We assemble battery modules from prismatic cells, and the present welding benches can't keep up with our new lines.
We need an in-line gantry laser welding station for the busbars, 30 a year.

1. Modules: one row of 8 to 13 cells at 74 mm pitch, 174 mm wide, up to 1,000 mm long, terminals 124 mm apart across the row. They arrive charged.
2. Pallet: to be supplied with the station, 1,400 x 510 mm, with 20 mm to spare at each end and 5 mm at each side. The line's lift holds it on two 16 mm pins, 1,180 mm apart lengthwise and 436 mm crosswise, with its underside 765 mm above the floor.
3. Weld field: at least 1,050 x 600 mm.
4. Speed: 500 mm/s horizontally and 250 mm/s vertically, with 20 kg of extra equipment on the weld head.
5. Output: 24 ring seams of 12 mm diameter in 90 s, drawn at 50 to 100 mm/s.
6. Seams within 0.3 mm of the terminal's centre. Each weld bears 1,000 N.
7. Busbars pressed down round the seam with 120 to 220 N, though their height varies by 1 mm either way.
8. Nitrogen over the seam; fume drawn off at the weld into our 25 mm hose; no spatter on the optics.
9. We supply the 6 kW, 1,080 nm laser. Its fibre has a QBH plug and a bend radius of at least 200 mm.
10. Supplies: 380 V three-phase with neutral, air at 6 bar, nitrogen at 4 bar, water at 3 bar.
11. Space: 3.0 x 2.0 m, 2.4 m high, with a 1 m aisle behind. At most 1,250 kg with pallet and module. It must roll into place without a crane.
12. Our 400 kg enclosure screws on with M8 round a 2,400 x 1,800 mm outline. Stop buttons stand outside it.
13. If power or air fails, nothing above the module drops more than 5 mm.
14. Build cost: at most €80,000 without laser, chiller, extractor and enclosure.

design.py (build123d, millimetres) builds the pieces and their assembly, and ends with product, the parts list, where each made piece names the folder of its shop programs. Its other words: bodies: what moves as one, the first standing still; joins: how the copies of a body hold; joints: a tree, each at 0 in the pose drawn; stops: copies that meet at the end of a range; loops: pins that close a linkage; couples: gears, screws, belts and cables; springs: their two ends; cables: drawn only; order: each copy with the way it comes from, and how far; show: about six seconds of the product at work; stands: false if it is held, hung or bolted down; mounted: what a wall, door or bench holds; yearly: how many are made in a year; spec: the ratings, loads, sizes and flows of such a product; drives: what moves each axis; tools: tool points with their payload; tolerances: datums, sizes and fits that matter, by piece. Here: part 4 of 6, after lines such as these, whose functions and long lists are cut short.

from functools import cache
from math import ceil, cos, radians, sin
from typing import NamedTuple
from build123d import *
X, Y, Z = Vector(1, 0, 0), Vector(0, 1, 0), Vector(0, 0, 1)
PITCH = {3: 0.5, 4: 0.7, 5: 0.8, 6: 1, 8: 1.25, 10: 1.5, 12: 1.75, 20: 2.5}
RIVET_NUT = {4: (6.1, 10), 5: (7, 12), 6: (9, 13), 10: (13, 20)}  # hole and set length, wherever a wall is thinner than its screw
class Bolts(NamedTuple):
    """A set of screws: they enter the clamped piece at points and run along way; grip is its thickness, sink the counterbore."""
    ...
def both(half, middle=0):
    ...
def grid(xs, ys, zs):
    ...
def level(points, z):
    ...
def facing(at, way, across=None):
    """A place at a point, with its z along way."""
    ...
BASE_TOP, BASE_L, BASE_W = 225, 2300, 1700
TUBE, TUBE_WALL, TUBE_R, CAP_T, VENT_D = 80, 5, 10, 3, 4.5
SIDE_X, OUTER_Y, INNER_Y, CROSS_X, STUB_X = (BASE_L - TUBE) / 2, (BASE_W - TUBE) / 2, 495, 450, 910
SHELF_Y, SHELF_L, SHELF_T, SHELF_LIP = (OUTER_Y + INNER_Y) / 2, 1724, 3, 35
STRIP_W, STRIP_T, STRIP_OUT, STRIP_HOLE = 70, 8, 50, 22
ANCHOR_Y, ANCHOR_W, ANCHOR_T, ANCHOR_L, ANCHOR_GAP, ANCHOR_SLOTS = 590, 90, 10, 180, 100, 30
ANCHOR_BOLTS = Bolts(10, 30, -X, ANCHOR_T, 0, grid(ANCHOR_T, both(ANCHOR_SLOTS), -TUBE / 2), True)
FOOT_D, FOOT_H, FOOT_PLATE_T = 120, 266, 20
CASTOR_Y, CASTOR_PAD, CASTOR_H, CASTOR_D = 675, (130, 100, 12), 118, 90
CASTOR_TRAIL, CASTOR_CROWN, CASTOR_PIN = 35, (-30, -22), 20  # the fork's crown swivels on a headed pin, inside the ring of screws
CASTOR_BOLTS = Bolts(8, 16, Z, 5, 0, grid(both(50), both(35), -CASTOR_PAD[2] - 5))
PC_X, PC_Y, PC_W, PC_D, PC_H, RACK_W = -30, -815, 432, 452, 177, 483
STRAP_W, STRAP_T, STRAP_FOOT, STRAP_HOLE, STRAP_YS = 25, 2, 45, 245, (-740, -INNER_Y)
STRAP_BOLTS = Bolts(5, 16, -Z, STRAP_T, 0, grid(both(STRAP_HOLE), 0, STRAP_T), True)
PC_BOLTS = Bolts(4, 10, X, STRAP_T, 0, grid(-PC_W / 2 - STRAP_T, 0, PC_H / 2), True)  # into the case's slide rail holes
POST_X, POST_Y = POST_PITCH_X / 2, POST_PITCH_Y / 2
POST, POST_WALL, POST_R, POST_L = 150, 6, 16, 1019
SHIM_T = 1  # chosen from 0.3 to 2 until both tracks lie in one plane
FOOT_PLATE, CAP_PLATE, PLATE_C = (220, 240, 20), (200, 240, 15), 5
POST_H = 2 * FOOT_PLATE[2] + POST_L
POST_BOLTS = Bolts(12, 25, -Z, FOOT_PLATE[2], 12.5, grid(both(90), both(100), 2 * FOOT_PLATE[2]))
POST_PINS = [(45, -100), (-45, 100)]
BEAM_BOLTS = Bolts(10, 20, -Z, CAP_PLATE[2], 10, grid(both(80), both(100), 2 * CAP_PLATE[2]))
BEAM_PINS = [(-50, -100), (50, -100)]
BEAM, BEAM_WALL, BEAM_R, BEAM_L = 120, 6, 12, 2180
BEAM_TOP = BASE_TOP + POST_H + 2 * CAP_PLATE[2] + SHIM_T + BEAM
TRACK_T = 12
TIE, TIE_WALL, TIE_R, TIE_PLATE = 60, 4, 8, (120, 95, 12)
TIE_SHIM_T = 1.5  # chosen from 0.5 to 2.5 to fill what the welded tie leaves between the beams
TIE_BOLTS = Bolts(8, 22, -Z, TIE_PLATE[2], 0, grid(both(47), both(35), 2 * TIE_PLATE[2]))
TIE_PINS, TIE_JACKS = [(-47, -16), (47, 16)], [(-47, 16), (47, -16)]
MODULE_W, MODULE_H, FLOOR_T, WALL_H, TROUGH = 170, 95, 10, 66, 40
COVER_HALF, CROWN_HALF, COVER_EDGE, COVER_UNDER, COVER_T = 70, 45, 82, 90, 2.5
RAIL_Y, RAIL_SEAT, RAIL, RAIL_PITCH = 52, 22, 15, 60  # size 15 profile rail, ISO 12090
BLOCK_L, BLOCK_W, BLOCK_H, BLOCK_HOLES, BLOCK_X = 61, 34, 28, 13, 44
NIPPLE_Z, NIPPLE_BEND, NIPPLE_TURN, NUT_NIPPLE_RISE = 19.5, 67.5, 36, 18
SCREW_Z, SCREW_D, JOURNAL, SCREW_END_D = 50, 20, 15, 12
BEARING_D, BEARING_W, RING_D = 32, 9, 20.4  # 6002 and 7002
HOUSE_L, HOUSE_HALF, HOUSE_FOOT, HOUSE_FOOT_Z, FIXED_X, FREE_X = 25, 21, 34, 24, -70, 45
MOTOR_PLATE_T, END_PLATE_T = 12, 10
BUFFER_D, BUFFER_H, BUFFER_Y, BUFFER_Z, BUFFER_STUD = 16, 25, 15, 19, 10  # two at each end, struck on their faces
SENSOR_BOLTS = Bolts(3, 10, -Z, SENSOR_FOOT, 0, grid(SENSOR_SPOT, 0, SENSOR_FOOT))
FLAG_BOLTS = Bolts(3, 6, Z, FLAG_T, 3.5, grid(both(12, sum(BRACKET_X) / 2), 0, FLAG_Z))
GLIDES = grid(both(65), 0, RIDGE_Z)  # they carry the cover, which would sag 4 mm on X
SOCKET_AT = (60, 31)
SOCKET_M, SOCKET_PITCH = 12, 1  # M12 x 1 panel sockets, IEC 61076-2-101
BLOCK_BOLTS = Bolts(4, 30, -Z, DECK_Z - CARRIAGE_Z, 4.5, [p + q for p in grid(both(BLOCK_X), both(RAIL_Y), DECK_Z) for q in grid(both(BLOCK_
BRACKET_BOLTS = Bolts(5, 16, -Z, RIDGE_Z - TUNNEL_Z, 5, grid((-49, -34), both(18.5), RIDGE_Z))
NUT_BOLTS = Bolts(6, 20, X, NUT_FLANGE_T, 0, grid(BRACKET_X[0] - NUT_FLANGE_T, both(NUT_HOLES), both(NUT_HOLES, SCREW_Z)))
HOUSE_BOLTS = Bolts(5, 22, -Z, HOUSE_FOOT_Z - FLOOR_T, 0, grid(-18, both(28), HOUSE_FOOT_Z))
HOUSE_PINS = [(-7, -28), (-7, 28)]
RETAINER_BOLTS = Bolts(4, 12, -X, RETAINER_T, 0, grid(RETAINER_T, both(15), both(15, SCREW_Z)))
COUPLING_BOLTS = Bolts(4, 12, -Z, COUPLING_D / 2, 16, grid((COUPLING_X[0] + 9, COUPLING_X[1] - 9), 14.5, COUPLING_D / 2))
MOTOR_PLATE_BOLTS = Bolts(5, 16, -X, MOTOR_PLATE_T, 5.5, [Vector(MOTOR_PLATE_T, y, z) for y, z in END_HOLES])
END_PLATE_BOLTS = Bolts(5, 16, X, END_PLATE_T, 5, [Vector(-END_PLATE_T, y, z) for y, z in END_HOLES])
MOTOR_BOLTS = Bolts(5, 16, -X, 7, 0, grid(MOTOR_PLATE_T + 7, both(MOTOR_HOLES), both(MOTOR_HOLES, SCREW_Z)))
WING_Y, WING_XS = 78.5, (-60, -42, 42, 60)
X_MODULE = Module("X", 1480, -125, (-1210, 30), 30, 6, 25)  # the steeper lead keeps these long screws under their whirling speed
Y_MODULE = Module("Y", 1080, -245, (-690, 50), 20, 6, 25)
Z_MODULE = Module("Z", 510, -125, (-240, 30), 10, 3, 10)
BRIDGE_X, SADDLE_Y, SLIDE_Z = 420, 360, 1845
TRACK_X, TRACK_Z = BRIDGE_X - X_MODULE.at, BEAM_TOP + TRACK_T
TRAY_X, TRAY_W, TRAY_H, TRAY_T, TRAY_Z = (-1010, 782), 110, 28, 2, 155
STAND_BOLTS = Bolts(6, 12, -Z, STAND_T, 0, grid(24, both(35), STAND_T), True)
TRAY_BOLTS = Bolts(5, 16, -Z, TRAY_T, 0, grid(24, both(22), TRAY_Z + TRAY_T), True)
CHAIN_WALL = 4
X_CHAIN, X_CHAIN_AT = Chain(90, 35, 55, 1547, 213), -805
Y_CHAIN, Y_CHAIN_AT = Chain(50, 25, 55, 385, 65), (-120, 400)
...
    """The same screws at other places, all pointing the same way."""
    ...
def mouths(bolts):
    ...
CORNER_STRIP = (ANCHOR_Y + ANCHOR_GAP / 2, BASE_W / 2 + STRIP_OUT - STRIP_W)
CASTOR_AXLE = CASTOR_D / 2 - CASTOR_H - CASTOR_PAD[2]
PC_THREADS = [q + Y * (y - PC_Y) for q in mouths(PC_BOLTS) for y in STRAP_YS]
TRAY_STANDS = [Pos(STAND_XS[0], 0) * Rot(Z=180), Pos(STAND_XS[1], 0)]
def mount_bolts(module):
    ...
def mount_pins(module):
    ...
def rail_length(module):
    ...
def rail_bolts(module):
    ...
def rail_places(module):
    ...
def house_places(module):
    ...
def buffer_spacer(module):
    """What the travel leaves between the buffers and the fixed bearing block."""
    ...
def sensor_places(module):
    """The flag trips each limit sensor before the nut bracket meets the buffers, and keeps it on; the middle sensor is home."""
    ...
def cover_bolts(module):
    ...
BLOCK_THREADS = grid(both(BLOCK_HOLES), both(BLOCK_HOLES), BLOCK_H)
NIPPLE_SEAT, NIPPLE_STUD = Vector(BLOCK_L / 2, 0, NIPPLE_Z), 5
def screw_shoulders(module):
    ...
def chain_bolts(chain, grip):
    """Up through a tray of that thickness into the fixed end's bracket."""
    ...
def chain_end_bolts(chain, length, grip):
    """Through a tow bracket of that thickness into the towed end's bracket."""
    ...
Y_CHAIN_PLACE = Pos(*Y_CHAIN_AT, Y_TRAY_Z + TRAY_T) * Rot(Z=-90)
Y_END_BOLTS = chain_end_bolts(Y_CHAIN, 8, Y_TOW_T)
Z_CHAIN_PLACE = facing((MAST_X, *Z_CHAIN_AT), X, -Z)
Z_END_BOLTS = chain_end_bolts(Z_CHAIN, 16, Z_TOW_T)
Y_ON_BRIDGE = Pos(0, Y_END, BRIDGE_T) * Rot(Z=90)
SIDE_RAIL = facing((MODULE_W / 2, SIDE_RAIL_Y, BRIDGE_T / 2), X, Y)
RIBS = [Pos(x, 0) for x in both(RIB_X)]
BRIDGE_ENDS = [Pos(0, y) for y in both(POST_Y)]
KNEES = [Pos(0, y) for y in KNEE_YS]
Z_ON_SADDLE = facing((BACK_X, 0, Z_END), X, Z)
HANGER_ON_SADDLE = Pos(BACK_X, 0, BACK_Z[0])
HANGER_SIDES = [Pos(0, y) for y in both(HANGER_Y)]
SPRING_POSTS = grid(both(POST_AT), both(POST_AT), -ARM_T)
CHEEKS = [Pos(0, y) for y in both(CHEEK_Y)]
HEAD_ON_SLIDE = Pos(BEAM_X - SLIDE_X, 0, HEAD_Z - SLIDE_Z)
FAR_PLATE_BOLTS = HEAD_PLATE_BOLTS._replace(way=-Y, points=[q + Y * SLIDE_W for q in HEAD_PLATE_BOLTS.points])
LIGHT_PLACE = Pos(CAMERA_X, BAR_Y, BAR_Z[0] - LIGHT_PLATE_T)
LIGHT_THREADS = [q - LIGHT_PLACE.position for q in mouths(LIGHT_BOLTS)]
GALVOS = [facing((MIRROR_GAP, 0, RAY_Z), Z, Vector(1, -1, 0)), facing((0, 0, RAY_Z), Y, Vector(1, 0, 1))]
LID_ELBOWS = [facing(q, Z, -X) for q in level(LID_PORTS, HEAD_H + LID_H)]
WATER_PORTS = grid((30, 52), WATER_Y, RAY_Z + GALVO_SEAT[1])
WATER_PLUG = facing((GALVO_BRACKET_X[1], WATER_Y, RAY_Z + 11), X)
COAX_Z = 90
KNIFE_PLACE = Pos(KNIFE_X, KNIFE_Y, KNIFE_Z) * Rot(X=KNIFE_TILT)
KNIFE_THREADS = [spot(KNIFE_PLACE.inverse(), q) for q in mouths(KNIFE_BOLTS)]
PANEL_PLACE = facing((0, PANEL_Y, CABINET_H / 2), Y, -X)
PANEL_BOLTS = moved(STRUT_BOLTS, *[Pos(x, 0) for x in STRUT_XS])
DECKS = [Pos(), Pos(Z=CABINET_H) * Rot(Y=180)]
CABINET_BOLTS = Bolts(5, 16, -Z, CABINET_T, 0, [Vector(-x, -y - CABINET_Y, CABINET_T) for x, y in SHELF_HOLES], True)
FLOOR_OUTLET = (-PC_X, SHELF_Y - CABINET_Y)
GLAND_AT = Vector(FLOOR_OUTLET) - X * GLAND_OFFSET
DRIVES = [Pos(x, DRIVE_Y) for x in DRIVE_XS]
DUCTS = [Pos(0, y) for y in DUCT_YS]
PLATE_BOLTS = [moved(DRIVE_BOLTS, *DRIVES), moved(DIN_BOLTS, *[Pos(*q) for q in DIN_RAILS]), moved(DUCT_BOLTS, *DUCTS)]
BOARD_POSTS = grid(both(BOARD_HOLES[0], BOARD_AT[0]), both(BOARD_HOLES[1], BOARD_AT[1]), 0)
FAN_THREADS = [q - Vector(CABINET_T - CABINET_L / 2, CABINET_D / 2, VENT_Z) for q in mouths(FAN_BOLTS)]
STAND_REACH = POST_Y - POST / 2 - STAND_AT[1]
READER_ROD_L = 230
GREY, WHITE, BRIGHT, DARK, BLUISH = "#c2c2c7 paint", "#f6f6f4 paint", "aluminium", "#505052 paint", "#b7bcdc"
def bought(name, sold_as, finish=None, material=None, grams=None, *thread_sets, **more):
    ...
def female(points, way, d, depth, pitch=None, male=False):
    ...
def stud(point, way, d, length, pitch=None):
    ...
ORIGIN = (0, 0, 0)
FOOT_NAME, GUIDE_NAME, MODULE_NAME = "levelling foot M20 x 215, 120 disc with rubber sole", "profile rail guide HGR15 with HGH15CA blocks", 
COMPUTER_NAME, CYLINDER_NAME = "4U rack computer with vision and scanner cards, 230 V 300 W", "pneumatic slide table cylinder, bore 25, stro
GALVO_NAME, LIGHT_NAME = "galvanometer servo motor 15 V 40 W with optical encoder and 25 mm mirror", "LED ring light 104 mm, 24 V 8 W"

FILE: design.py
bought("Computer", COMPUTER_NAME, BLUISH + " paint", "steel", 14000, female(PC_THREADS, X, 4, 10))
bought("Computer handle", COMPUTER_NAME, "black plastic", "steel", 60)
bought("Guide block", GUIDE_NAME, "steel", "steel", 180, female(BLOCK_THREADS, -Z, 4, 6), female([NIPPLE_SEAT], -X, 4, NIPPLE_STUD + 2))
bought("Block nipple", "angled grease nipple M4", "brass", "brass", 3, stud(ORIGIN, -Z, 4, NIPPLE_STUD))
for axis in (X_MODULE, Y_MODULE, Z_MODULE):
    screw_name = f"ball screw {SCREW_D} x {axis.lead}, C5, {axis.length - 53} long, with flange nut"
    bought(f"{axis.name} rail", GUIDE_NAME, "steel", "steel", round(1.45 * rail_length(axis)))
    bought(f"{axis.name} ball screw", screw_name, "steel", "steel", round(2.2 * (axis.length - 53)), stud((FIXED_X - 2, 0, 0), X, JOURNAL, 15, 1))
    bought(f"{axis.name} ball nut", screw_name, "steel", "steel", 350)
for kind, rating, grams in (("Servo", "750 W 2.4 N m 3000 rpm, 23-bit absolute encoder", 1900), ("Brake servo", "400 W 1.3 N m 3000 rpm, 23-bit absolute encoder, 24 V brake 2.5 N m", 2200)):
    bought(f"{kind} motor", f"AC servo motor 80 flange 230 V {rating}", "#eeeeee paint", "aluminium", grams)
    bought(f"{kind} rotor", f"AC servo motor 80 flange 230 V {rating}", "steel", "steel", 600)
for ring, grams in (("inner", 10), ("outer", 22)):
    bought(f"Thrust bearing {ring} ring", "angular contact ball bearing 7002, 15 x 32 x 9, matched", "steel", "steel", grams)
    bought(f"Support bearing {ring} ring", "BEARING 6002")
bought("Bearing locknut", "precision locknut M15 x 1", "blackened steel", "steel", 14, female([ORIGIN], Z, JOURNAL, 10, 1))
bought("E clip", "DIN6799 12")
bought("Coupling", "clamping disc coupling 40 x 50, bores 12 and 19, 10 N m", "aluminium", "aluminium", 140, female(mouths(COUPLING_BOLTS), -Z, 4, 12))
bought("Buffer", "polyurethane buffer 16 x 25 with M6 stud, 5 J at 8 mm", "#d09020 plastic", "polyurethane", 10, stud(ORIGIN, -Z, 6, BUFFER_STUD))
bought("Buffer spacer", f"hexagon spacer M6 x {buffer_spacer(Y_MODULE):g}, male and female", "zinc steel", "steel", 66, stud(ORIGIN, -Z, 6, BUFFER_STUD), female([Z * buffer_spacer(Y_MODULE)], -Z, 6, 15))
bought("Cover glide", "PTFE glide 16 with M4 stud", "white plastic", "PTFE", 2, stud(ORIGIN, -Z, 4, 6))
bought("Limit sensor", "inductive proximity sensor 8 x 23, 24 V PNP, 2.5 mm on steel", "black plastic", "PBT", 4)
bought("Cover pillar", "hexagon spacer M4 x 80, male and female", "zinc steel", "steel", 25, stud(ORIGIN, -Z, 4, 8), female([(0, 0, COVER_UNDER - FLOOR_T)], -Z, 4, 10))
bought("Panel socket", "keyed circular panel socket M12 x 1 with plug", "black plastic", "brass", 25, stud(ORIGIN, -Z, SOCKET_M, 10, SOCKET_PITCH))
for axis, chain, grams in (("X", X_CHAIN, 2600), ("Y", Y_CHAIN, 490), ("Z", Z_CHAIN, 350)):
    chain_name = f"enclosed cable chain {chain.width} x {chain.height}, R{chain.radius}, with dividers and strain-relief end brackets"
    bought(f"{axis} cable chain", chain_name, BLUISH + " plastic", "PA6", grams, female(mouths(chain_bolts(chain, 0)), Z, 4, CHAIN_WALL))
    towed = X_END_BOLTS if chain == X_CHAIN else chain_end_bolts(chain, 0, 0)
    bought(f"{axis} chain end", chain_name if chain != X_CHAIN else "clip-on end bracket for cable chain 90 x 35", "zinc steel", "steel", 65, female(mouths(towed), towed.way, 4, CHAIN_END_T - CHAIN_END_PLAY))
bought("Junction box", "junction box 70 x 44 x 40, IP67, with ten keyed sockets and caps", BLUISH + " plastic", "aluminium", 180)
bought("Supply manifold", "inlet manifold for air in 8 mm tube, nitrogen and water in 4 mm tube, with pressure and flow switches", "aluminium", "aluminium", 300)
bought("Hose manifold", "manifold with separate galleries for air, nitrogen, water and its return, unions for 8 mm and 4 mm tube", "aluminium", "aluminium", 200, female([PURGE_PORT], -Z, 5, 7))
bought("Valve island", "valve island, three solenoid valves 24 V 1 W, nominal bore 4, for clamp and air knife, and for nitrogen on a feed of its own", "#d8d8dc plastic", "aluminium", 320)
bought("Clamp cylinder", CYLINDER_NAME, "aluminium", "aluminium", 850, female([port.position for port in CYLINDER_PORTS], -Y, 5, 7), female(mouths(CYLINDER_BOLTS), X, 5, 12))
bought("Clamp piston", CYLINDER_NAME, "steel", "steel", 680, female(mouths(ARM_BOLTS), Z, 6, 10))
bought("Small elbow", "push-in swivel elbow M5 for 4 mm tube", "black plastic", "brass", 8, stud(ORIGIN, -Z, 5, 5))
bought("Throttle elbow", "one-way throttle elbow M5 for 4 mm tube, meter-out, with locknut", "black plastic", "brass", 10, stud(ORIGIN, -Z, 5, 5))
bought("Lid elbow", "push-in swivel bulkhead elbow M10 with bonded seal, for 4 mm tube on both sides", "#303840 plastic", "brass", 26, stud(ORIGIN, -Z, 10, LID_STUD))
bought("Riser union", "steel bulkhead union M12 with push-in end for 4 mm tube", "blackened steel", "steel", 70, stud(ORIGIN, -Z, 12, 10), stud((0, 0, RISER_Z[0]), Z, 12, 10))
bought("Flow valve", "needle flow valve M12 with push-in elbow for 4 mm tube", "blackened steel", "brass", 110, stud(ORIGIN, -Z, 12, 10))
bought("Hose cuff", "suction hose cuff 25", "black rubber", "silicone", 25)  # the line's extractor hose goes on here
bought("Shoulder screw", "shoulder screw ISO 7379 6 x 25, M5", "blackened steel", "steel", 9, stud(ORIGIN, Z, 5, 9.5))
bought("Set screw", "ISO4026 M5x8")
bought("Clamp knob", "knurled thumb screw DIN 464 M5 x 12", "zinc steel", "steel", 17, stud(ORIGIN, Z, 5, 12))
bought("Water plug", "screw plug M6 with bonded seal", "stainless steel", "stainless steel", 3, stud(ORIGIN, -Z, 6, 6))
bought("Head vent", "one-way breather M10 x 1, opens at 20 mbar", "stainless steel", "stainless steel", 12, stud(ORIGIN, -Z, HEAD_VENT_M, HEAD_VENT_STUD, HEAD_VENT_PITCH))
bought("Lid seal", "O-ring 215 x 2.5, FKM 70", "black rubber", "rubber FKM", 6)
bought("Locating camera", "GigE camera 24 V 3 W with C-mount lens", "black plastic", "aluminium", 220)
bought("Ring light", LIGHT_NAME, "#20202c paint", "aluminium", 230, female(LIGHT_THREADS, -Z, 4, 8))
bought("Light diffuser", LIGHT_NAME, "#dcdcec plastic", "acrylic", 40)
bought("Range sensor", "laser distance sensor 24 V 2 W", "black plastic", "aluminium", 300)
bought("Galvanometer", GALVO_NAME, "#18181a anodised", "steel", 420)
bought("Scan mirror", GALVO_NAME, "chrome", "steel", 35)
bought("Galvo driver", "two-axis galvanometer driver board 15 V on its heat sink", "green plastic", "aluminium", 160)
bought("Scan lens", "flat-field lens f 420, 1080 nm, with protective glass", "#f0f0f0 paint", "aluminium", 2800)
bought("Beam splitter", "beam splitter block with camera arm", "#b4c8dc paint", "aluminium", 1200, female([(MIRROR_GAP, SPLITTER_Y, SPLITTER_Z[1])], -Z, 30, 10, 1), female([(COAX_X, SPLITTER_Y, COAX_Z)], -Z, 25.4, 6, 0.8))
bought("Collimator", "collimator f 150 with QBH fibre socket", "#18181a anodised", "aluminium", 600, stud(ORIGIN, -Z, 30, 8, 1))
bought("Coaxial camera", "C-mount camera 24 V 3 W", "black plastic", "aluminium", 130, stud(ORIGIN, -Z, 25.4, 4, 0.8))
bought("Air knife", "air knife 127, gap 0.05, for 1.4 to 7 bar, with push-in union for 6 mm tube", "#f4f4f4 paint", "aluminium", 240, female(KNIFE_THREADS, -X, 4, 10))
bought("Servo drive", "servo drive 230 V 750 W, 5.5 A, 17 A peak, with safe torque off", "#303236 plastic", "aluminium", 1300)
bought("DIN rail", "DIN rail TS 35 x 7.5", "zinc steel", "steel", 230)
bought("Wire duct", "wiring duct 60 x 60", "#8c9096 plastic", "PVC", 600)
bought("Board pillar", "hexagon spacer M3 x 10, male and female", "brass", "brass", 2, stud(ORIGIN, -Z, 3, 6), female([(0, 0, BOARD_Z)], -Z, 3, 7.5))
bought("Filter fan", "filter fan 24 V 12 W", "black plastic", "PBT", 800, female(FAN_THREADS, X, 4, 12))
bought("Earth stud", "weld-on earth stud M6 with ring lug, toothed lock washer and nut", "steel", "steel", 8)
bought("Cable gland", "cable gland M20 x 1.5 for 10 to 14 mm", "#8c9096 plastic", "PA6", 12, stud(ORIGIN, -Z, 20, 10, 1.5))
bought("Gland nut", "gland nut M20 x 1.5", "#8c9096 plastic", "PA6", 3, female([ORIGIN], Z, 20, 6, 1.5))
bought("Grommet", "diaphragm cable grommet 60 for six cables, IP54", "black rubber", "rubber EPDM", 20)
bought("Side grommet", "diaphragm cable grommet 60 for seventeen cables, IP54", "black rubber", "rubber EPDM", 20)
bought("Outlet filter", "outlet filter mat 196, IP54, in a self-adhesive frame", "#303236 plastic", "foam", 90)
bought("Door gasket", "self-adhesive foam gasket 8 x 7", "black rubber", "foam", 30)
bought("Hinge pin", "weld-on lift-off hinge 12 x 80, lower half", GREY, "steel", 110)
bought("Hinge knuckle", "weld-on lift-off hinge 12 x 80, upper half", WHITE, "steel", 90)
bought("Socket nut", "thin panel nut M12 x 1", "zinc steel", "steel", 8, female([ORIGIN], Z, SOCKET_M, 6, SOCKET_PITCH))
bought("Console", "control station 24 V for two 22 mm buttons, with two normally closed contacts and one normally open", "#e0c020 plastic", "PC", 260, female(CONSOLE_BUTTONS, -Z, 22, 15, 1))
bought("Reset button", "push button head 22 mm", "#2848a8 plastic", "PA6", 20, stud(ORIGIN, -Z, 22, 14, 1))
bought("Port grommet", "membrane grommet 80", "white rubber", "rubber EPDM", 15)
bought("Stop button", "emergency stop button 22 mm, two channels, 24 V", "#d01818 plastic", "PA6", 40, stud(ORIGIN, -Z, 22, 14, 1))
bought("Stop contacts", "contact block 24 V, two normally closed, with 22 mm mounting ring", "black plastic", "PA6", 45, female([ORIGIN], Z, 22, 15, 1))
bought("Isolator handle", "lockable rotary handle for 22 mm central mounting", "#e0c020 plastic", "PA6", 50, stud(ORIGIN, -Z, 22, 14, 1))
bought("Main switch", "main switch, three poles, 400 V 25 A, for 22 mm central mounting", "black plastic", "PA6", 120, female([ORIGIN], Z, 22, 15, 1))
bought("Cable holder", "cable tie on an adhesive base", "#c2c2c7 plastic", "PA6", 2)
bought("Code reader", "code reader 24 V 4 W with rod mount", "#f0f0f0 paint", "aluminium", 280, female([(0, 0, 17)], -Z, 5, 8))
bought("Corner roller", "guide roller 40 x 20 on M8 stud", "black plastic", "steel", 70, stud(ORIGIN, Z, 8, CORNER_T))  # its tyre turns on the stud
bought("Locating bush", "hardened bush DIN 179, 16 x 26 x 16", "steel", "steel", 41)
bought("Compression limiter", "compression limiter M6, 8 x 8", "zinc steel", "steel", 1)
bought("Code tag", "pallet code tag", "black plastic", "PA6", 6)
bought("Hoist ring", "hoist ring M10", "zinc steel", "steel", 200, stud(ORIGIN, -Z, 10, 14))
for part, finish, material, grams in (("Pillow bushing", BLUISH + " paint", "aluminium", 200), ("Bushing knob", "white plastic", "PA6", 8)):
    bought(part, "linear ball bushing unit SC16UU with knob", finish, material, grams)
bought("Rod collar", "set collar 16 x 30 x 9, tapped M5", "zinc steel", "steel", 34, female([(0, COLLAR[0] / 2, COLLAR[1] / 2)], -Y, 5, (COLLAR[0] - PUSH_ROD_D) / 2))
bought("Nose clip", "DIN6799 6")
bought("Thumb screw", "knurled jack screw M10 x 72", "#5a1818 paint", "steel", 180, stud((0, 0, KNOB_L), Z, 10, 72))
for part, finish, material, grams in (("Cell", "#58585a plastic", "aluminium", 5400), ("Cell spacer", "#2828a0 plastic", "PC", 30), ("Module end", "#e08a1c plastic", "aluminium", 1100), ("Lower band", "#303030 plastic", "steel", 350), ("Upper band", "#f0f0f0 plastic", "steel", 350), ("Busbar", "aluminium", "aluminium", 26)):
    bought(part, MODULE_NAME, finish, material, grams, prop=True)

# On the DIN rails: what each is, its rail, the places of its copies along it, width, height, depth and pitch of terminals, grams
RAIL_DEVICES = {
    "Logic controller": ("motion and logic controller 24 V 20 W with inputs and outputs", 1, [-250], (150, 100, 90), 650),
    "Safety relay": ("safety relay 24 V, two channels, monitored reset and feedback, instant and delayed contacts", 1, [-140], (45, 100, 110, 5), 350),
    "Scanner supply": ("power supply 230 V to +-15 V 5 A", 1, [-75], (60, 124, 115), 700),
    "Control supply": ("power supply 230 V to 24 V 10 A", 1, [10], (62, 124, 115), 1000),
    "Contactor": ("contactor 400 V 25 A with mirror contact, coil 24 V with suppressor", 1, [90, 150], (45, 86, 95), 450),
    "Control breaker": ("circuit breaker, one pole, 230 V 6 A", 1, [210], (18, 86, 76), 120),
    "Circuit breaker": ("circuit breaker, three poles, 400 V 20 A", 1, [250], (54, 86, 76, 17), 350),
    "Supply terminals": ("terminal block 400 V 32 A, five ways, under a cover of its own", 0, [270], (44, 60, 60, 8.2), 130),
    "Earth terminals": ("earth terminal block, thirteen ways", 0, [170], (110, 60, 60, 8.2), 350),
    "Neutral terminals": ("neutral terminal block 400 V 32 A, eight ways, bridged", 0, [70], (68, 60, 60, 8.2), 180),
    "Terminal block": ("terminal block 400 V 32 A, thirteen ways", 0, [-190], (84, 60, 60, 6.2), 200),
    "Signal terminals": ("two-level terminal block 24 V, eighty ways", 2, [-90], (210, 60, 60, 5.2), 480),
    "Fuse terminals": ("fuse terminal block 24 V, four ways, with three fuses of 2 A and one of 0.5 A", 2, [270], (36, 60, 60, 8.2), 80),
}
for device, (sold_as, _, _, _, grams) in RAIL_DEVICES.items():
    bought(device, sold_as, "#e0c020 plastic" if device == "Safety relay" else "#d4d6d8 plastic", "PC", grams)


# ======== Assembly: where each copy stands, what it moves with, and in which order it goes in

places, bodies, joins, order = {}, {"frame": []}, [], []
joints, couples, stops, drives = [], [], [], []
open_groups = [order]


def tidy(vector):
    return [round(v, 3) for v in vector]


def new(name, *where, body="frame"):
    """Adds copies of a piece and gives their names."""
    names = [f"{name}-{len(places.get(name, [])) + k + 1}" for k in range(len(where))]
    places.setdefault(name, []).extend(where)
    bodies.setdefault(body, []).extend(names)
    return names


def step(names, way=Z, travel=60):
    open_groups[-1].append({"put": names, "from": tidy(way), "travel": travel} if open_groups[-1] else {"put": names})
    return names


def put(name, *where, way=Z, travel=60, body="frame"):
    return step(new(name, *where, body=body), way, travel)


def by_path(*moves):
    """The last step's way out of a tight spot, in place of one straight move."""
    open_groups[-1][-1] = {"put": open_groups[-1][-1]["put"], "path": [tidy(move) for move in moves]}


def begin():
    """What follows is built aside."""
    open_groups.append([])


def bring_in(name, way=Z, travel=100):
    steps = open_groups.pop()
    open_groups[-1].append({"group": name, "steps": steps})
    step([f"@{name}"], way, travel)


def join(how, firsts, seconds):
    joins.extend([a, b, how] for a in firsts for b in seconds)
    return firsts


def weld(name, place, onto, way=Z, body="frame"):
    """MAG fillet welds; TIG on stainless; the stud gun for earth studs."""
    return join("weld", put(name, place, way=way, travel=100, body=body), onto)


def screw(bolts, *where, body="frame", then=None):
    """Drives a set of screws at each place, with medium thread lock on the gantry; then is the rest of their way out of a tight spot."""
    name = f"{'Button' if bolts.button else 'Cap'} screw M{bolts.m}x{bolts.length}"
    bought(name, f"{'ISO7380' if bolts.button else 'ISO4762'} M{bolts.m}x{bolts.length}")
    there = moved(bolts, *where)
    if bolts in (BUMPER_BOLTS, BED_BOLTS, PAD_BOLTS):
        put("Compression limiter", *[facing(q, -there.way) for q in mouths(there)], way=-there.way, travel=bolts.grip + 2, body=body)
    put(name, *[facing(q + there.way * bolts.sink, -there.way) for q in there.points], way=-there.way, travel=bolts.length + bolts.sink, body=body)
    if then:
        by_path(-there.way * (bolts.length + 10), then)


def rivet_nuts(bolts, into, *where):
    """Flush rivet nuts for a set of screws."""
    m, there = bolts.m, moved(bolts, *where)
    bought(f"Rivet nut M{m}", f"flush rivet nut M{m}, knurled", "zinc steel", "steel", None, female([Z * RIVET_NUT[m][1]], -Z, m, 1.2 * m))
    join("crimp", put(f"Rivet nut M{m}", *[facing(q, there.way) for q in mouths(there)], way=-there.way, travel=25), into)

def dowel(d, length, place, points, into, way=Z, body="frame"):
    """Pins driven in along -way until their inner ends stand at points."""
    bought(f"Dowel {d}x{length}", f"ISO2338 {d}x{length}")
    way = heading(place, way)
    join("press", put(f"Dowel {d}x{length}", *[facing(spot(place, q), way) for q in points], way=way, travel=length + 15, body=body), into)


def build_base():
    top, middle, under = Pos(Z=BASE_TOP), Pos(Z=BASE_TOP - TUBE / 2), Pos(Z=BASE_TOP - TUBE)
    along_y, half_turns = Rot(Z=90), (Rot(), Rot(Z=180))
    left = put("Side tube", middle * half_turns[1] * Pos(SIDE_X, 0) * along_y)
    longs = [weld(name, middle * Pos(0, y), left)[0] for name, y in (("Long tube", -OUTER_Y), ("Strap tube", -INNER_Y), ("Long tube", INNER_Y), ("Long tube", OUTER_Y))]
    sides = {-1: left, 1: weld("Side tube", middle * Pos(SIDE_X, 0) * along_y, longs, X)}
    outer, inner = {-1: longs[:1], 1: longs[3:]}, {-1: longs[1:2], 1: longs[2:3]}
    for x in both(CROSS_X):
        weld("Cross tube", middle * Pos(x, 0) * along_y, longs[1:3])
    weld("Earth stud", EARTH_STUDS["base"], inner[1], -Z)
    pads = {}
    for sx, sy, turn in ((1, 1, 0), (-1, 1, 90), (-1, -1, 180), (1, -1, 270)):
        stub = weld("Stub tube", middle * Pos(sx * STUB_X, sy * SHELF_Y) * along_y, outer[sy] + inner[sy])
        weld("Base cap", middle * facing((sx * SIDE_X, sy * (BASE_W / 2 - CAP_T), 0), Y * sy), sides[sx], Y * sy)
        weld("Foot plate", under * Pos(sx * SIDE_X, sy * OUTER_Y) * Rot(Z=turn), sides[sx], -Z)
        weld("Castor pad", under * Pos(sx * STUB_X, sy * CASTOR_Y), stub, -Z)
        flipped = sx * sy < 0
        weld("Corner strip", under * facing((sx * (BASE_L / 2 + STRIP_OUT), sy * sum(CORNER_STRIP) / 2, -STRIP_T * flipped), Z * (sx * sy), Y * sy), sides[sx], -Z)
        pads[sx, sy] = weld("Post pad", top * Pos(sx * POST_X, sy * POST_Y), sides[sx] + stub + outer[sy])
    for side, turn in zip((-1, 1), half_turns):
        weld("Front strip" if side < 0 else "Rear strip", under * turn * Pos(0, -BASE_W / 2 - STRIP_OUT), outer[side], -Z)
        weld("Side strip", under * turn * Pos(BASE_L / 2 + STRIP_OUT, 0) * along_y, sides[-side], -Z)
        weld("Shelf", top * turn * Pos(0, -SHELF_Y), outer[side] + inner[side])
    rivet_nuts(STRAP_BOLTS, ["Shelf-1"], top * Pos(PC_X, STRAP_YS[0]))
    rivet_nuts(CABINET_BOLTS, ["Shelf-2"], CABINET)
    for k, castor in enumerate(under * Pos(q) for q in grid(both(STUB_X), both(CASTOR_Y), 0)):
        swivel, wheel = f"castor swivel {k + 1}", f"transport castor {k + 1}"
        step(new("Castor plate", castor) + new("Castor fork", castor, body=swivel) + new("Castor wheel", castor, body=wheel), -Z)
        screw(CASTOR_BOLTS, castor)
        joints.append({"name": swivel, "type": "hinge", "on": "frame", "moves": swivel, "at": tidy(spot(castor, (0, 0, sum(CASTOR_CROWN) / 2))), "axis": tidy(Z)})
        joints.append({"name": wheel, "type": "hinge", "on": swivel, "moves": wheel, "at": tidy(spot(castor, (-CASTOR_TRAIL, 0, CASTOR_AXLE))), "axis": tidy(Y)})
    feet = grid(both(SIDE_X), both(OUTER_Y), 0)
    for k, foot in enumerate(feet):
        begin()
        step(new("Levelling foot", Pos(foot)) + new("Foot sole", Pos(foot)))
        put("Foot locknut", Pos(foot) * under * Pos(Z=-FOOT_PLATE_T - 10), travel=160)
        bring_in(f"foot {k + 1}", -Z, 150)
    for k, (turn, y) in enumerate((turn, y) for turn in half_turns for y in both(ANCHOR_Y)):
        at, out = turn * Pos(BASE_L / 2, y), heading(turn, X)
        rivet_nuts(ANCHOR_BOLTS, sides[round(out.X)], top * at)
        begin()
        sole = put("Anchor sole", at)
        weld("Anchor rib", at * Pos(ANCHOR_T, 0, ANCHOR_T), sole + weld("Anchor back", at, sole))
        bring_in(f"anchor {k + 1}", out)
        screw(ANCHOR_BOLTS, top * at)
    return pads


def build_frame(pads):
    foot_t, cap_t, caps = FOOT_PLATE[2], CAP_PLATE[2], {}
    for k, (sx, sy) in enumerate(pads):
        at = Pos(sx * POST_X, sy * POST_Y, BASE_TOP)
        begin()
        foot = put("Post foot", at)
        tube = weld("Reader post tube" if (sx, sy) == (-1, 1) else "Post tube", at * Pos(Z=2 * foot_t), foot)
        caps[sx, sy] = weld("Post cap", at * Pos(Z=POST_H), tube)
        for out in (-Y, Y):
            weld("Gusset", at * facing(out * POST / 2 + Z * 2 * foot_t, Z, out), tube + foot, out)
            weld("Gusset", at * facing(out * POST / 2 + Z * POST_H, -Z, out), tube + caps[sx, sy], out)
        if (sx, sy) == (-1, -1):
            weld("Console bracket", CONSOLE, tube, Y)
        bring_in(f"post {k + 1}")
        screw(POST_BOLTS, at)
    tie_pads = {}
    for sy, front in ((-1, True), (1, False)):
        name = (lambda kind: f"Front {kind}") if front else str.capitalize
        at = Pos(0, sy * POST_Y, BEAM_TOP - BEAM / 2)
        seats_at = {sx: Pos(sx * POST_X, sy * POST_Y, BASE_TOP + POST_H + SHIM_T) for sx in (-1, 1)}
        put("Post shim", *[seat * Pos(Z=cap_t - SHIM_T) for seat in seats_at.values()])
        begin()
        tube = put("Front beam" if front else "Rear beam", at)
        weld(name("track pad"), Pos(TRACK_X, sy * POST_Y, TRACK_Z), tube)
        for sx in (-1, 1):
            weld(name("beam cap"), at * facing(X * sx * (BEAM_L / 2 - CAP_T), X * sx), tube, X * sx)
            tie_at = at * facing((sx * POST_X, -sy * BEAM / 2, 0), Y * -sy)
            tie_pads[sx, sy] = tie_at, weld(name("tie pad"), tie_at, tube, Y * -sy)
            weld(name("beam pad"), seats_at[sx], tube, -Z)
        bring_in("front beam" if front else "rear beam")
        screw(BEAM_BOLTS, *seats_at.values())
        for sx in (-1, 1):
            dowel(10, 2 * cap_t, seats_at[sx], level(BEAM_PINS, 0), caps[sx, sy])
    for sx in (-1, 1):
        shims = [tie_pads[sx, sy][0] * Pos(Z=TIE_PLATE[2]) for sy in (-1, 1)]
        put("Tie shim", shims[0], way=Y)
        begin()
        tube = put("Tie tube", Pos(sx * POST_X, 0, BEAM_TOP - BEAM / 2))
        for sy in (-1, 1):
            weld("Tie flange", tie_pads[sx, sy][0] * Pos(Z=TIE_SHIM_T), tube, Y * sy)
        bring_in("left tie" if sx < 0 else "right tie", X * sx, 180)
        put("Tie shim", shims[1], way=X * sx, travel=180)
        for sy in (-1, 1):
            at, pad = tie_pads[sx, sy]
            screw(TIE_BOLTS, at * Pos(Z=TIE_SHIM_T))
            dowel(6, 24, at, level(TIE_PINS, 1), pad)
    for (sx, sy), pad in pads.items():
        dowel(10, 30, Pos(sx * POST_X, sy * POST_Y, BASE_TOP), level(POST_PINS, 5), pad)
        by_path(Z * 200, X * sx * 400)


def guide_block(place, end, side, way, travel, body):
    """Runs a block onto its rail, with its nipple toward that end and turned to that side."""
    begin()
    guide = put("Guide block", place * Rot(Z=90 - 90 * end), body=body)
    put("Block nipple", place * facing((end * NIPPLE_SEAT.X, 0, NIPPLE_Z), X * end, heading(Rot(X=-side * NIPPLE_TURN), Z)), way=heading(place, X * end), travel=10, body=body)
    bring_in(guide[0].lower(), way, travel)


def build_module(module, at, seat, label, joint, fixed, moving, speed, torque):
    """One linear module, built up on its seat, with its screw's joint, stops and drive."""
    up, along, spin, axis = heading(at, Z), heading(at, X), f"{label} screw", module.name
    slide, shaft = at * Pos(module.at, 0), at * Pos(Z=SCREW_Z)
    fixed_house, free_house = (at * place for place in house_places(module))
    low, high = screw_shoulders(module)

    def ring_at(x):
        return shaft * facing((x, 0, 0), X)

    # A body is clocked parallel or square by its rail shoulders, then reamed and dowelled to its seat.
    trough = put(f"{axis} body", at, way=up, body=fixed)
    screw(mount_bolts(module), at, body=fixed)
    dowel(6, 24, at, level(mount_pins(module), 0.5 - TRACK_T), [seat], body=fixed)
    for place in rail_places(module):
        put(f"{axis} rail", at * place, way=up, body=fixed)
        screw(rail_bolts(module), at * place, body=fixed)
    for end, side in ((-1, -1), (-1, 1), (1, -1), (1, 1)):
        guide_block(slide * Pos(end * BLOCK_X, side * RAIL_Y, RAIL_SEAT), end, side, along, 90 - module.at, moving)
    sensors = [at * place for place in sensor_places(module)]
    put("Limit sensor", *sensors, way=up, body=fixed)
    screw(SENSOR_BOLTS, *sensors, body=fixed)

    begin()
    spindle, nut = new(f"{axis} ball screw", shaft, body=spin), new(f"{axis} ball nut", slide, body=moving)
    step(spindle + nut)
    bracket = put("Nut bracket", slide, way=along, travel=60 - module.at, body=moving)
    screw(NUT_BOLTS, slide, body=moving)
    fasten("Sensor flag", slide, FLAG_BOLTS, moving)
    begin()
    put("Fixed bearing block", fixed_house, body=fixed)
    studs = [fixed_house * facing(q, -X) for q in grid(-HOUSE_L, both(BUFFER_Y), BUFFER_Z)]
    if buffer_spacer(module):
        put("Buffer spacer", *studs, way=-along, body=fixed)
    high_buffers = put("Buffer", *[place * Pos(Z=buffer_spacer(module)) for place in studs], way=-along, body=fixed)
    bring_in(f"{label} fixed block", along, 110 + buffer_spacer(module))
    for x in (high, high + BEARING_W):
        step(new("Thrust bearing inner ring", ring_at(x), body=spin) + new("Thrust bearing outer ring", ring_at(x), body=fixed), along, 70)
    put("Bearing retainer", fixed_house, way=along, body=fixed)
    screw(RETAINER_BOLTS, fixed_house, body=fixed)
    put("Bearing locknut", ring_at(FIXED_X), way=along, body=spin)
    inner = join("press", new("Support bearing inner ring", ring_at(low - BEARING_W), body=spin), spindle)
    step(inner + new("Support bearing outer ring", ring_at(low - BEARING_W), body=fixed), -along, 30)
    put("E clip", ring_at(low - BEARING_W - 1.3), way=heading(at, -Y), travel=25, body=spin)
    begin()
    put("Support bearing block", free_house, body=fixed)
    low_buffers = put("Buffer", *[free_house * facing(q, X) for q in grid(0, both(BUFFER_Y), BUFFER_Z)], way=along, body=fixed)
    bring_in(f"{label} support block", -along, 60)
    coupling = join("clamp", put("Coupling", shaft, way=along, body=spin), spindle)
    bring_in(f"{label} spindle", up)
    for house in (fixed_house, free_house):
        dowel(6, 24, house, level(HOUSE_PINS, 0.5), trough, body=fixed)
    screw(HOUSE_BOLTS, fixed_house, free_house, body=fixed)

    carriage = put("Carriage", slide, way=up, body=moving)
    screw(BLOCK_BOLTS, slide, body=moving)
    screw(BRACKET_BOLTS, slide, body=moving)
    put("Cover glide", *[slide * Pos(q) for q in GLIDES], way=up, body=moving)
    put("Cover pillar", *[at * Pos(q.X, q.Y, FLOOR_T) for q in cover_bolts(module).points], way=up, body=fixed)
    put("End plate", at * Pos(-module.length, 0), way=-along, travel=10, body=fixed)
    screw(END_PLATE_BOLTS, at * Pos(-module.length, 0), body=fixed)
    put("Motor plate", at, way=along, body=fixed)
    screw(MOTOR_PLATE_BOLTS, at, body=fixed)
    put("Panel socket", at * facing((MOTOR_PLATE_T, *SOCKET_AT), X), way=along, body=fixed)
    kind = "Brake servo" if module == Z_MODULE else "Servo"
    motor = step(new(f"{kind} motor", shaft * Pos(MOTOR_PLATE_T, 0), body=fixed) + new(f"{kind} rotor", shaft * Pos(MOTOR_PLATE_T, 0), body=spin), along)
    join("clamp", coupling, motor[1:])
    screw(MOTOR_BOLTS, at, body=fixed)
    screw(COUPLING_BOLTS, shaft, body=spin)  # to change the motor, a key reaches these through the slot beside the cover
    put(f"{axis} cover", at, way=up, body=fixed)
    screw(cover_bolts(module), at, body=fixed)
    if module != Y_MODULE:
        seals = put("End seal", *[at * Pos(-module.length, y, WALL_H) for y in both(MODULE_W / 2 - 5.5)], way=up, body=fixed)
        join("glue", seals, trough)

    if not any(j["name"] == joint for j in joints):
        joints.append({"name": joint, "type": "slide", "on": fixed, "moves": moving, "at": tidy(spot(slide, (0, RAIL_Y, RAIL_SEAT + RAIL / 2))), "axis": tidy(along), "range": list(module.travel)})
    joints.append({"name": spin, "type": "hinge", "on": fixed, "moves": spin, "at": tidy(ring_at(high + BEARING_W).position), "axis": tidy(along)})
    couples.append({"follows": spin, "drive": joint, "ratio": -360 / module.lead, "between": spindle + nut, "unit": True})
    stops.extend({"joint": joint, "at": end, "between": bracket + buffers[:1]} for end, buffers in zip(module.travel, (low_buffers, high_buffers)))
    thrust = round(torque * 6283 * SCREW_EFFICIENCY / module.lead, -1)
    # X has two such drives, which the controller keeps in step.
    drives.append({"joint": joint, "by": motor, "rated": thrust, "peak": 3 * thrust, "speed": speed, "brake": module == Z_MODULE})
    return carriage


SCREW_EFFICIENCY = 0.9
TRACKS = [Pos(TRACK_X, y, TRACK_Z) for y in both(POST_Y)]
FRONT_BEAM = Pos(0, -POST_Y, BEAM_TOP)
X_CHAIN_PLACE = FRONT_BEAM * Pos(X_CHAIN_AT, 0, TRAY_Z + TRAY_T)
BRIDGE = Pos(BRIDGE_X, 0, BRIDGE_Z)
SADDLE = Pos(BRIDGE_X, SADDLE_Y, SADDLE_Z)
CLAMP = Pos(BEAM_X, SADDLE_Y, CLAMP_Z)
SLIDE = Pos(SLIDE_X, SADDLE_Y, SLIDE_Z)
HEAD = SLIDE * HEAD_ON_SLIDE
CABINET = Pos(0, CABINET_Y, BASE_TOP)
PANEL = CABINET * PANEL_PLACE
CONSOLE = Pos(-POST_X, POST / 2 - POST_Y, CONSOLE_Z)
READER = Pos(READER_X, STAND_AT[1] - CROSS_GAP, READER_Z) * Rot(X=READER_TILT)
PALLET = Pos(PALLET_X, 0, PALLET_Z)
EARTH_STUDS = {
    "plate": PANEL * Pos(*EARTH_AT),
    "cabinet": CABINET * Pos(-420, 200, CABINET_T),
    "rear panel": CABINET * facing((-670, DOOR_Y, 490), -Y),
    "switch panel": CABINET * facing((670, DOOR_Y, 490), -Y),
    "base": facing((90, INNER_Y, BASE_TOP - TUBE), -Z),
}


def build_gantry():
    front = build_module(X_MODULE, TRACKS[0], "Front track pad-1", "front x", "x", "frame", "bridge", 500, 2.4)
    build_module(X_MODULE, TRACKS[1], "Track pad-1", "rear x", "x", "frame", "bridge", 500, 2.4)
    on = {"body": "bridge"}
    begin()
    put("Bridge plate", BRIDGE, **on)
    for name, place in zip(("Tray rib", "Bridge rib"), RIBS):
        put(name, BRIDGE * place, way=-Z, **on)
        screw(RIB_BOLTS, BRIDGE * place, **on)
    fasten("Bridge sole", BRIDGE, moved(SOLE_BOLTS, *RIBS), "bridge")
    put("Y rail", BRIDGE * SIDE_RAIL, way=X, **on)
    screw(rail_bolts(Y_MODULE), BRIDGE * SIDE_RAIL, **on)
    for end in (-1, 1):
        guide_block(BRIDGE * SIDE_RAIL * Pos(SADDLE_Y - SIDE_RAIL_Y + end * SIDE_BLOCK_Y, 0), end, -1, Y, 320, "saddle")
    bring_in("bridge")
    dowel(6, 24, BRIDGE * BRIDGE_ENDS[0], level(WING_PINS, -10), front, **on)
    screw(WING_BOLTS, *[BRIDGE * end for end in BRIDGE_ENDS], **on)
    carriage = build_module(Y_MODULE, BRIDGE * Y_ON_BRIDGE, "Bridge plate-1", "y", "y", "bridge", "saddle", 500, 2.4)

    on = {"body": "saddle"}
    begin()
    put("Saddle plate", SADDLE, **on)
    put("Saddle knee", *[SADDLE * knee for knee in KNEES], **on)
    screw(KNEE_FOOT_BOLTS, *[SADDLE * knee for knee in KNEES], **on)
    bring_in("saddle")
    screw(WING_BOLTS, SADDLE * Rot(Z=90), **on)
    put("Back plate", SADDLE, way=X, **on)
    screw(BACK_BOLTS, SADDLE, **on)
    screw(KNEE_BACK_BOLTS, *[SADDLE * knee for knee in KNEES], **on)
    screw(SIDE_BLOCK_BOLTS, SADDLE, **on)
    dowel(6, 24, SADDLE * Rot(Z=90), level(WING_PINS, -10), carriage, **on)
    return build_module(Z_MODULE, SADDLE * Z_ON_SADDLE, "Back plate-1", "z", "z", "saddle", "slide", 250, 1.3)


def build_clamp():
    on, hanger = {"body": "saddle"}, SADDLE * HANGER_ON_SADDLE
    sides = [hanger * side for side in HANGER_SIDES]
    put("Hanger side", *sides, way=X, **on)
    screw(HANGER_BACK_BOLTS, *sides, **on)
    put("Hanger front", hanger, way=X, **on)
    screw(HANGER_FRONT_BOLTS, *sides, **on)
    begin()
    put("Drop plate", hanger, **on)
    cylinder = step(new("Clamp cylinder", CLAMP, **on) + new("Clamp piston", CLAMP, body="clamp"), X)
    screw(CYLINDER_BOLTS, CLAMP, **on)
    put("Throttle elbow", *[CLAMP * port for port in CYLINDER_PORTS], way=Y, **on)  # set to 100 mm/s each way
    bring_in("slide table", X)
    screw(DROP_BOLTS, hanger, **on)

    on, nozzle = {"body": "clamp"}, CLAMP * Pos(Z=INSULATOR_Z)
    begin()
    put("Clamp arm", CLAMP, **on)
    begin()
    chimney = put("Chimney", CLAMP, **on)
    elbow = weld("Suction elbow", CLAMP * Pos(0, CHIMNEY / 2, ELBOW_Z), chimney, Y, **on)
    weld("Shield", CLAMP, chimney, -Z, **on)
    bring_in("hood")
    screw(SHIELD_BOLTS, CLAMP, **on)
    join("press", put("Hose cuff", CLAMP * Pos(0, CHIMNEY / 2 + ELBOW_LEGS[0] + ELBOW_R, ELBOW_Z + ELBOW_R), **on), elbow)
    for name, z in (("Riser union", 0), ("Gas riser", RISER_Z[0]), ("Flow valve", RISER_Z[1])):
        put(name, CLAMP * Pos(*RISER_AT, z), **on)
    begin()
    put("Nozzle", nozzle, body="nozzle")
    put("Nozzle liner", nozzle, body="nozzle")
    insulator = put("Insulator", nozzle, body="nozzle")
    screw(NOZZLE_BOLTS, nozzle, body="nozzle")
    put("Small elbow", nozzle * facing(NOZZLE_PORT, X, Y), way=X, body="nozzle")
    posts = put("Shoulder screw", *[CLAMP * Pos(q) for q in SPRING_POSTS], way=-Z, **on)
    put("Nozzle spring", *[CLAMP * facing(q, -Z) for q in SPRING_POSTS], **on)
    bring_in("nozzle", -Z)
    bring_in("clamp", -Z, 300)
    screw(ARM_BOLTS, CLAMP, **on)

    joints.append({"name": "clamp", "type": "slide", "on": "saddle", "moves": "clamp", "at": tidy(spot(CLAMP, (CYLINDER_X, 0, 80))), "axis": tidy(Z), "range": [-CLAMP_DOWN, CLAMP_UP]})
    joints.append({"name": "nozzle float", "type": "slide", "on": "clamp", "moves": "nozzle", "at": tidy(spot(nozzle, (POST_AT, POST_AT, INSULATOR_T / 2))), "axis": tidy(Z), "range": [0, FLOAT]})
    stops.extend({"joint": "clamp", "at": end, "between": cylinder} for end in (-CLAMP_DOWN, CLAMP_UP))
    stops.extend({"joint": "nozzle float", "at": end, "between": insulator + other} for end, other in ((0, posts[:1]), (FLOAT, chimney)))
    drives.append({"joint": "clamp", "by": cylinder, "rated": 245, "peak": 290, "speed": 100})

def build_head(carriage):
    on, cheeks = {"body": "slide"}, [SLIDE * place for place in CHEEKS]
    begin()
    put("Slide plate", SLIDE, **on)
    step(new("Near cheek", cheeks[0], **on) + new("Far cheek", cheeks[1], **on), X)
    screw(CHEEK_BOLTS, *cheeks, **on)
    bring_in("head bracket", X)
    dowel(6, 24, SLIDE, grid(-10, both(WING_Y), 0), carriage, X, **on)
    screw(SLIDE_BOLTS, SLIDE, **on)
    fasten("Junction box", SLIDE * SLIDE_BOX, BOX_BOLTS, "slide")

    begin()
    housing = put("Head housing", HEAD, **on)
    put("Scan lens", HEAD, way=-Z, **on)
    screw(LENS_BOLTS, HEAD, **on)
    dowel(6, 24, HEAD, level(GALVO_BRACKET_PINS, HEAD_FLOOR - 14.5), housing, **on)
    by_path(Z * HEAD_H)
    begin()
    put("Galvo bracket", HEAD, **on)
    put("Water plug", HEAD * WATER_PLUG, way=X, **on)
    put("Small elbow", *[HEAD * facing(q, Z, Y) for q in WATER_PORTS], **on)
    for k, place in enumerate(GALVOS):
        name, axis = f"mirror {k + 1}", heading(place, Z)
        galvo = step(new("Galvanometer", HEAD * place, **on) + new("Scan mirror", HEAD * place, body=name), axis, 70)
        screw(GALVO_FLANGE_BOLTS, HEAD * place, **on)
        joints.append({"name": name, "type": "hinge", "on": "slide", "moves": name, "at": tidy(spot(HEAD * place, (0, 0, GALVO_SEAT[1]))), "axis": tidy(axis), "range": [-7, 7]})
        drives.append({"joint": name, "by": galvo, "rated": 0.1, "peak": 0.4, "speed": 600})
    bring_in("galvanometers", travel=120)
    screw(GALVO_BOLTS, HEAD, **on)
    put("Galvo driver", HEAD * CARD_AT, travel=120, **on)
    screw(BOX_BOLTS, HEAD * CARD_AT, **on)
    put("Panel socket", HEAD * facing((HEAD_X[0], *HEAD_SOCKET), -X), way=-X, **on)
    put("Head vent", HEAD * facing((HEAD_X[0], *HEAD_VENT), -X), way=-X, **on)
    put("Lid seal", HEAD, **on)
    fasten("Head lid", HEAD, LID_BOLTS, "slide", travel=60)
    put("Lid elbow", *[HEAD * place for place in LID_ELBOWS], **on)
    plate = put("Head plate", SLIDE, way=-X, **on)
    dowel(6, 24, HEAD, [q + X * 5.5 for q in HEAD_PINS], plate, -X, **on)
    screw(HEAD_BOLTS, HEAD, **on)
    put("Beam splitter", HEAD, way=-Y, **on)
    screw(SPLITTER_BOLTS, HEAD, **on)
    put("Collimator", HEAD * Pos(MIRROR_GAP, SPLITTER_Y, SPLITTER_Z[1]), **on)
    put("Coaxial camera", HEAD * Pos(COAX_X, SPLITTER_Y, COAX_Z), **on)
    put("Knife bar", HEAD, way=X, **on)
    screw(KNIFE_BAR_BOLTS, HEAD, **on)
    put("Air knife", HEAD * KNIFE_PLACE, way=-X, **on)
    screw(KNIFE_BOLTS, HEAD, **on)
    bring_in("scan head", travel=400)
    dowel(6, 24, SLIDE, [q + Y * 12 for q in HEAD_PLATE_PINS], plate, -Y, **on)
    screw(HEAD_PLATE_BOLTS, SLIDE, **on)
    screw(FAR_PLATE_BOLTS, SLIDE, **on)

    for name, place, bolts in (("Z tow arm", Pos(), Z_TOW_BOLTS), ("Range sensor", Pos(), RANGER_BOLTS), ("Camera standoff", Pos(), STANDOFF_BOLTS), ("Camera bar", Pos(), BAR_BOLTS), ("Camera mount", Pos(), MOUNT_BOLTS), ("Locating camera", Pos(CAMERA_X, BAR_Y), CAMERA_BOLTS), ("Light plate", Pos(), LIGHT_PLATE_BOLTS)):
        put(name, SLIDE * place, way=-bolts.way, travel=30, **on)
        screw(bolts, SLIDE, **on)
    step(new("Ring light", SLIDE * LIGHT_PLACE, **on) + new("Light diffuser", SLIDE * LIGHT_PLACE * Pos(Z=-LIGHT_H), **on), -Z)
    screw(LIGHT_BOLTS, SLIDE, **on)


def fasten(name, place, bolts, body="frame", at=None, travel=30):
    """A piece that comes in the way its screws do."""
    at = at or place
    names = put(name, place, way=heading(at, -bolts.way), travel=travel, body=body)
    screw(bolts, at, body=body)
    return names


def build_cable_ways():
    fasten("Junction box", SADDLE * SADDLE_BOX, BOX_BOLTS, "saddle")
    fasten("Valve island", SADDLE * VALVE_AT, BOX_BOLTS, "saddle")
    fasten("Hose manifold", SADDLE * MANIFOLD_AT, BOX_BOLTS, "saddle")
    put("Throttle elbow", SADDLE * MANIFOLD_AT * Pos(PURGE_PORT), body="saddle")  # set to 5 litres of purge air a minute
    fasten("Chain mast", SADDLE, MAST_BOLTS, "saddle")
    fasten("Junction box", BRIDGE * BRIDGE_BOX, BOX_BOLTS, "bridge")
    holders = [Pos(q) for q in grid(HOLDER_X, HOLDER_YS, HOLDER_Z)]
    join("glue", put("Cable holder", *holders, way=-Z, travel=5), ["Tie tube-2"])
    fasten("Y tray", BRIDGE, Y_TRAY_BOLTS, "bridge")
    for stand in TRAY_STANDS:
        rivet_nuts(TRAY_BOLTS, fasten("Tray stand", FRONT_BEAM * stand, STAND_BOLTS), FRONT_BEAM * stand)
    put("X tray", FRONT_BEAM * Pos(Z=TRAY_Z))
    screw(TRAY_BOLTS, *[FRONT_BEAM * stand for stand in TRAY_STANDS])
    put("X cable chain", X_CHAIN_PLACE)
    screw(chain_bolts(X_CHAIN, TRAY_T), X_CHAIN_PLACE)
    tow = BRIDGE * Pos(0, TOW_Y, BRIDGE_T)
    begin()
    put("X tow bracket", tow, body="bridge")
    put("X chain end", tow, body="bridge")
    screw(X_END_BOLTS, tow, body="bridge")
    bring_in("x tow", travel=30)
    screw(TOW_BOLTS, tow, body="bridge")
    y_chain, z_chain = BRIDGE * Y_CHAIN_PLACE, SADDLE * Z_CHAIN_PLACE
    for name, chain, place, grip, fixed, towed in (("Y", Y_CHAIN, y_chain, TRAY_T, "bridge", "saddle"), ("Z", Z_CHAIN, z_chain, MAST_T, "saddle", "slide")):
        step(new(f"{name} cable chain", place, body=fixed) + new(f"{name} chain end", place, body=towed))
        screw(chain_bolts(chain, grip), place, body=fixed)
    fasten("Y tow bracket", SADDLE, Y_TOW_BOLTS, "saddle")
    screw(Y_END_BOLTS, y_chain, body="saddle")
    screw(Z_END_BOLTS, z_chain, body="slide")


def build_door(name, side):
    """A door is hung on its two pins and drawn shut by two screws, so that it takes a tool to open."""
    door, body = CABINET * Pos(side * DOOR_X, 0), name.lower()
    inside, locks = door * Pos(0, DOOR_Y, CABINET_H / 2), [CABINET * Pos(side * LOCK_X, 0, z) for z in LOCK_ZS]
    begin()
    panel = put(name, door, body=body)
    for turn in range(0, 360, 90):
        weld("Door stiffener", inside * Rot(Y=turn) * Pos(STIFFENER[0] / 2, -STIFFENER[0] / 2, STIFFENER_L / 2), panel, -Y, body)
    for lock, z in zip(locks, HINGE_ZS):
        weld("Door spacer", lock * facing((0, DOOR_Y, 0), -Y), panel, -Y, body)
        weld("Hinge knuckle", CABINET * facing((side * HINGE_X, HINGE_Y, z), Z, X * -side), panel, Y, body)
    weld("Earth stud", EARTH_STUDS[body], panel, -Y, body)
    join("glue", put("Door gasket", inside, way=-Y, body=body), panel)
    if name == "Switch panel":
        for knob, contacts, (x, z) in (("Stop button", "Stop contacts", STOP_AT), ("Isolator handle", "Main switch", ISOLATOR_AT)):
            put(knob, door * facing((x, DOOR_Y + CABINET_T, z), Y), way=Y, body=body)
            put(contacts, door * facing((x, DOOR_Y, z), -Y), way=-Y, body=body)
    bring_in(body)
    by_path(Z * (HINGE_PIN[1] + 2), Y * 100)
    undone = {f"{body} screw {k + 1}": 360 * (DOOR_BOLTS.length - DOOR_BOLTS.grip) / PITCH[DOOR_BOLTS.m] for k in range(len(locks))}
    for lock, (joint, turns) in zip(locks, undone.items()):
        screw(DOOR_BOLTS, lock, body=joint)
        joints.append({"name": joint, "type": "screw", "on": "frame", "moves": joint, "at": tidy(spot(lock, (0, JAMB_Y, 0))), "axis": tidy(Y), "pitch": PITCH[DOOR_BOLTS.m], "range": [0, turns], "comes_out": True})
    joints.append({"name": body, "type": "hinge", "on": "frame", "moves": body, "at": tidy(spot(CABINET, (side * HINGE_X, HINGE_Y, HINGE_ZS[0] + HINGE_PIN[1] / 2))), "axis": tidy(Z * -side), "range": [0, DOOR_SWING], "after": undone, "holds_by": "hand"})


def build_cabinet():
    begin()
    shell, decks = put("Cabinet shell", CABINET), []
    for name, place in zip(("Cabinet floor", "Cabinet roof"), DECKS):
        decks += weld(name, CABINET * place, shell, Y)
    struts = [weld("Cabinet strut", CABINET * Pos(x, CABINET_T + STRUT[1] / 2, CABINET_H / 2), shell, Y) for x in STRUT_XS]
    weld("Earth stud", EARTH_STUDS["cabinet"], ["Cabinet floor-1"])
    by_path(Z * 60, Y * CABINET_D)
    for side in (-1, 1):
        weld("Cabinet strut", CABINET * Pos(side * ((CABINET_L - STRUT[0]) / 2 - CABINET_T), JAMB_Y, CABINET_H / 2) * Rot(Z=180), shell, Y)
        for z in HINGE_ZS:
            weld("Hinge pin", CABINET * facing((side * HINGE_X, HINGE_Y, z), Z, -Y), shell, X * side)
    for deck, place in zip(decks, DECKS):
        rivet_nuts(DECK_BOLTS, [deck], CABINET * place)
    for strut, x in zip(struts, STRUT_XS):
        rivet_nuts(STRUT_BOLTS, strut, Pos(x, 0) * PANEL)
    rivet_nuts(SUPPLY_BOLTS, shell, CABINET * SUPPLY_AT)
    fasten("Supply manifold", CABINET * SUPPLY_AT, SUPPLY_BOLTS)
    bring_in("cabinet", Y, 400)
    screw(CABINET_BOLTS, CABINET, then=Vector(0, CABINET_D, 200))
    begin()
    plate = put("Mounting plate", PANEL)
    weld("Earth stud", EARTH_STUDS["plate"], plate, Y)
    for bolts in PLATE_BOLTS:
        rivet_nuts(bolts, plate, PANEL)
    bring_in("mounting plate", Y, 320)
    screw(PANEL_BOLTS, PANEL)
    for place in DUCTS:
        fasten("Wire duct", PANEL * place, DUCT_BOLTS)
    for place in DRIVES:
        fasten("Servo drive", PANEL * place, DRIVE_BOLTS)
    rails = [fasten("DIN rail", PANEL * Pos(*q), DIN_BOLTS) for q in DIN_RAILS]
    for device, (_, rail, xs, _, _) in RAIL_DEVICES.items():
        join("snap", put(device, *[PANEL * Pos(*DIN_RAILS[rail]) * Pos(x, 0) for x in xs], way=Y), rails[rail])
    put("Board pillar", *[PANEL * Pos(q) for q in BOARD_POSTS], way=Y)
    fasten("Interface board", PANEL * Pos(*BOARD_AT, BOARD_Z), Bolts(3, 6, -Z, BOARD[2], 0, [q + Z * (BOARD_Z + BOARD[2]) for q in BOARD_POSTS]), at=PANEL)
    put("Filter fan", CABINET * Pos(CABINET_T - CABINET_L / 2, CABINET_D / 2, VENT_Z))
    by_path(X * 50, Y * CABINET_D)
    screw(FAN_BOLTS, CABINET)
    join("glue", put("Outlet filter", CABINET * Pos(CABINET_L / 2 - CABINET_T, CABINET_D / 2, VENT_Z)), shell)
    by_path(X * -50, Y * CABINET_D)
    put("Panel socket", *[CABINET * facing(q, X) for q in LINE_SOCKETS], way=X, travel=20)
    put("Socket nut", *[CABINET * facing(q - X * CABINET_T, -X) for q in LINE_SOCKETS])
    by_path(X * -50, Y * CABINET_D)
    put("Cable gland", CABINET * Pos(GLAND_AT + Z * CABINET_T))
    by_path(Z * 60, Y * CABINET_D)
    put("Gland nut", CABINET * facing(GLAND_AT, -Z), way=-Z)
    join("press", put("Grommet", CABINET * Pos(*FLOOR_OUTLET), travel=20), ["Cabinet floor-1"])
    join("press", put("Side grommet", CABINET * facing((CABINET_L / 2 - CABINET_T, *SIDE_OUTLET), X), way=-X, travel=20), shell)
    put("Port grommet", *[CABINET * facing(q, Y) for q in PORTS], way=-Y, travel=20)  # they keep fingers from the mains
    begin()
    strip = put("Mullion strip", CABINET)
    posts = [weld("Cabinet strut", CABINET * Pos(x, JAMB_Y, CABINET_H / 2), strip, -Y) for x in both(LOCK_X)]
    for post, x in zip(posts, both(LOCK_X)):
        rivet_nuts(DOOR_BOLTS, post, *[CABINET * Pos(x, 0, z) for z in LOCK_ZS])
    bring_in("mullion", Y)
    screw(moved(DECK_BOLTS, *DECKS), CABINET)
    build_door("Rear panel", -1)
    build_door("Switch panel", 1)
    fasten("Console", CONSOLE * CONSOLE_BOX, CONSOLE_BOLTS)
    for button, at in zip(("Stop button", "Reset button"), CONSOLE_BUTTONS):
        put(button, CONSOLE * CONSOLE_BOX * Pos(at), way=-X)

    computer = Pos(PC_X, PC_Y, BASE_TOP)
    step(new("Computer", computer) + new("Computer handle", *[computer * Pos(x, 0, PC_H / 2) for x in both(PC_W / 2 + 6)]))
    for y in STRAP_YS:
        fasten("Strap", Pos(PC_X, y, BASE_TOP), STRAP_BOLTS, travel=200)
        screw(PC_BOLTS, Pos(PC_X, y, BASE_TOP))


def build_reader():
    (x, y), wall = STAND_AT, STAND_ROD / 2 + 8
    for z in STAND_ARMS:
        put("Stand arm", Pos(x, y + STAND_REACH, z), way=-Y, travel=200)
        screw(STAND_ARM_BOLTS, Pos(x, y + STAND_REACH, z), then=-Y * 200)
    put("Cross clamp", Pos(x, y, READER_Z), way=-Y)
    put("Stand rod", Pos(x, y, STAND_Z[0]), way=-Z, travel=380)
    put("Set screw", *[facing((x, y - wall, z), -Y) for z in STAND_ARMS], way=-Y)
    put("Clamp knob", facing((x, y + STAND_ROD / 2, READER_Z), Y))
    by_path(Y * 12, X * -200)
    put("Reader rod", facing((READER_X + 20 - READER_ROD_L, y - CROSS_GAP, READER_Z), X), way=X)
    put("Clamp knob", Pos(x, y - CROSS_GAP, READER_Z + STAND_ROD / 2))
    by_path(Z * 12, Y * -100)
    put("Code reader", READER, way=X)
    put("Set screw", READER * Pos(Z=wall), way=heading(READER, Z))
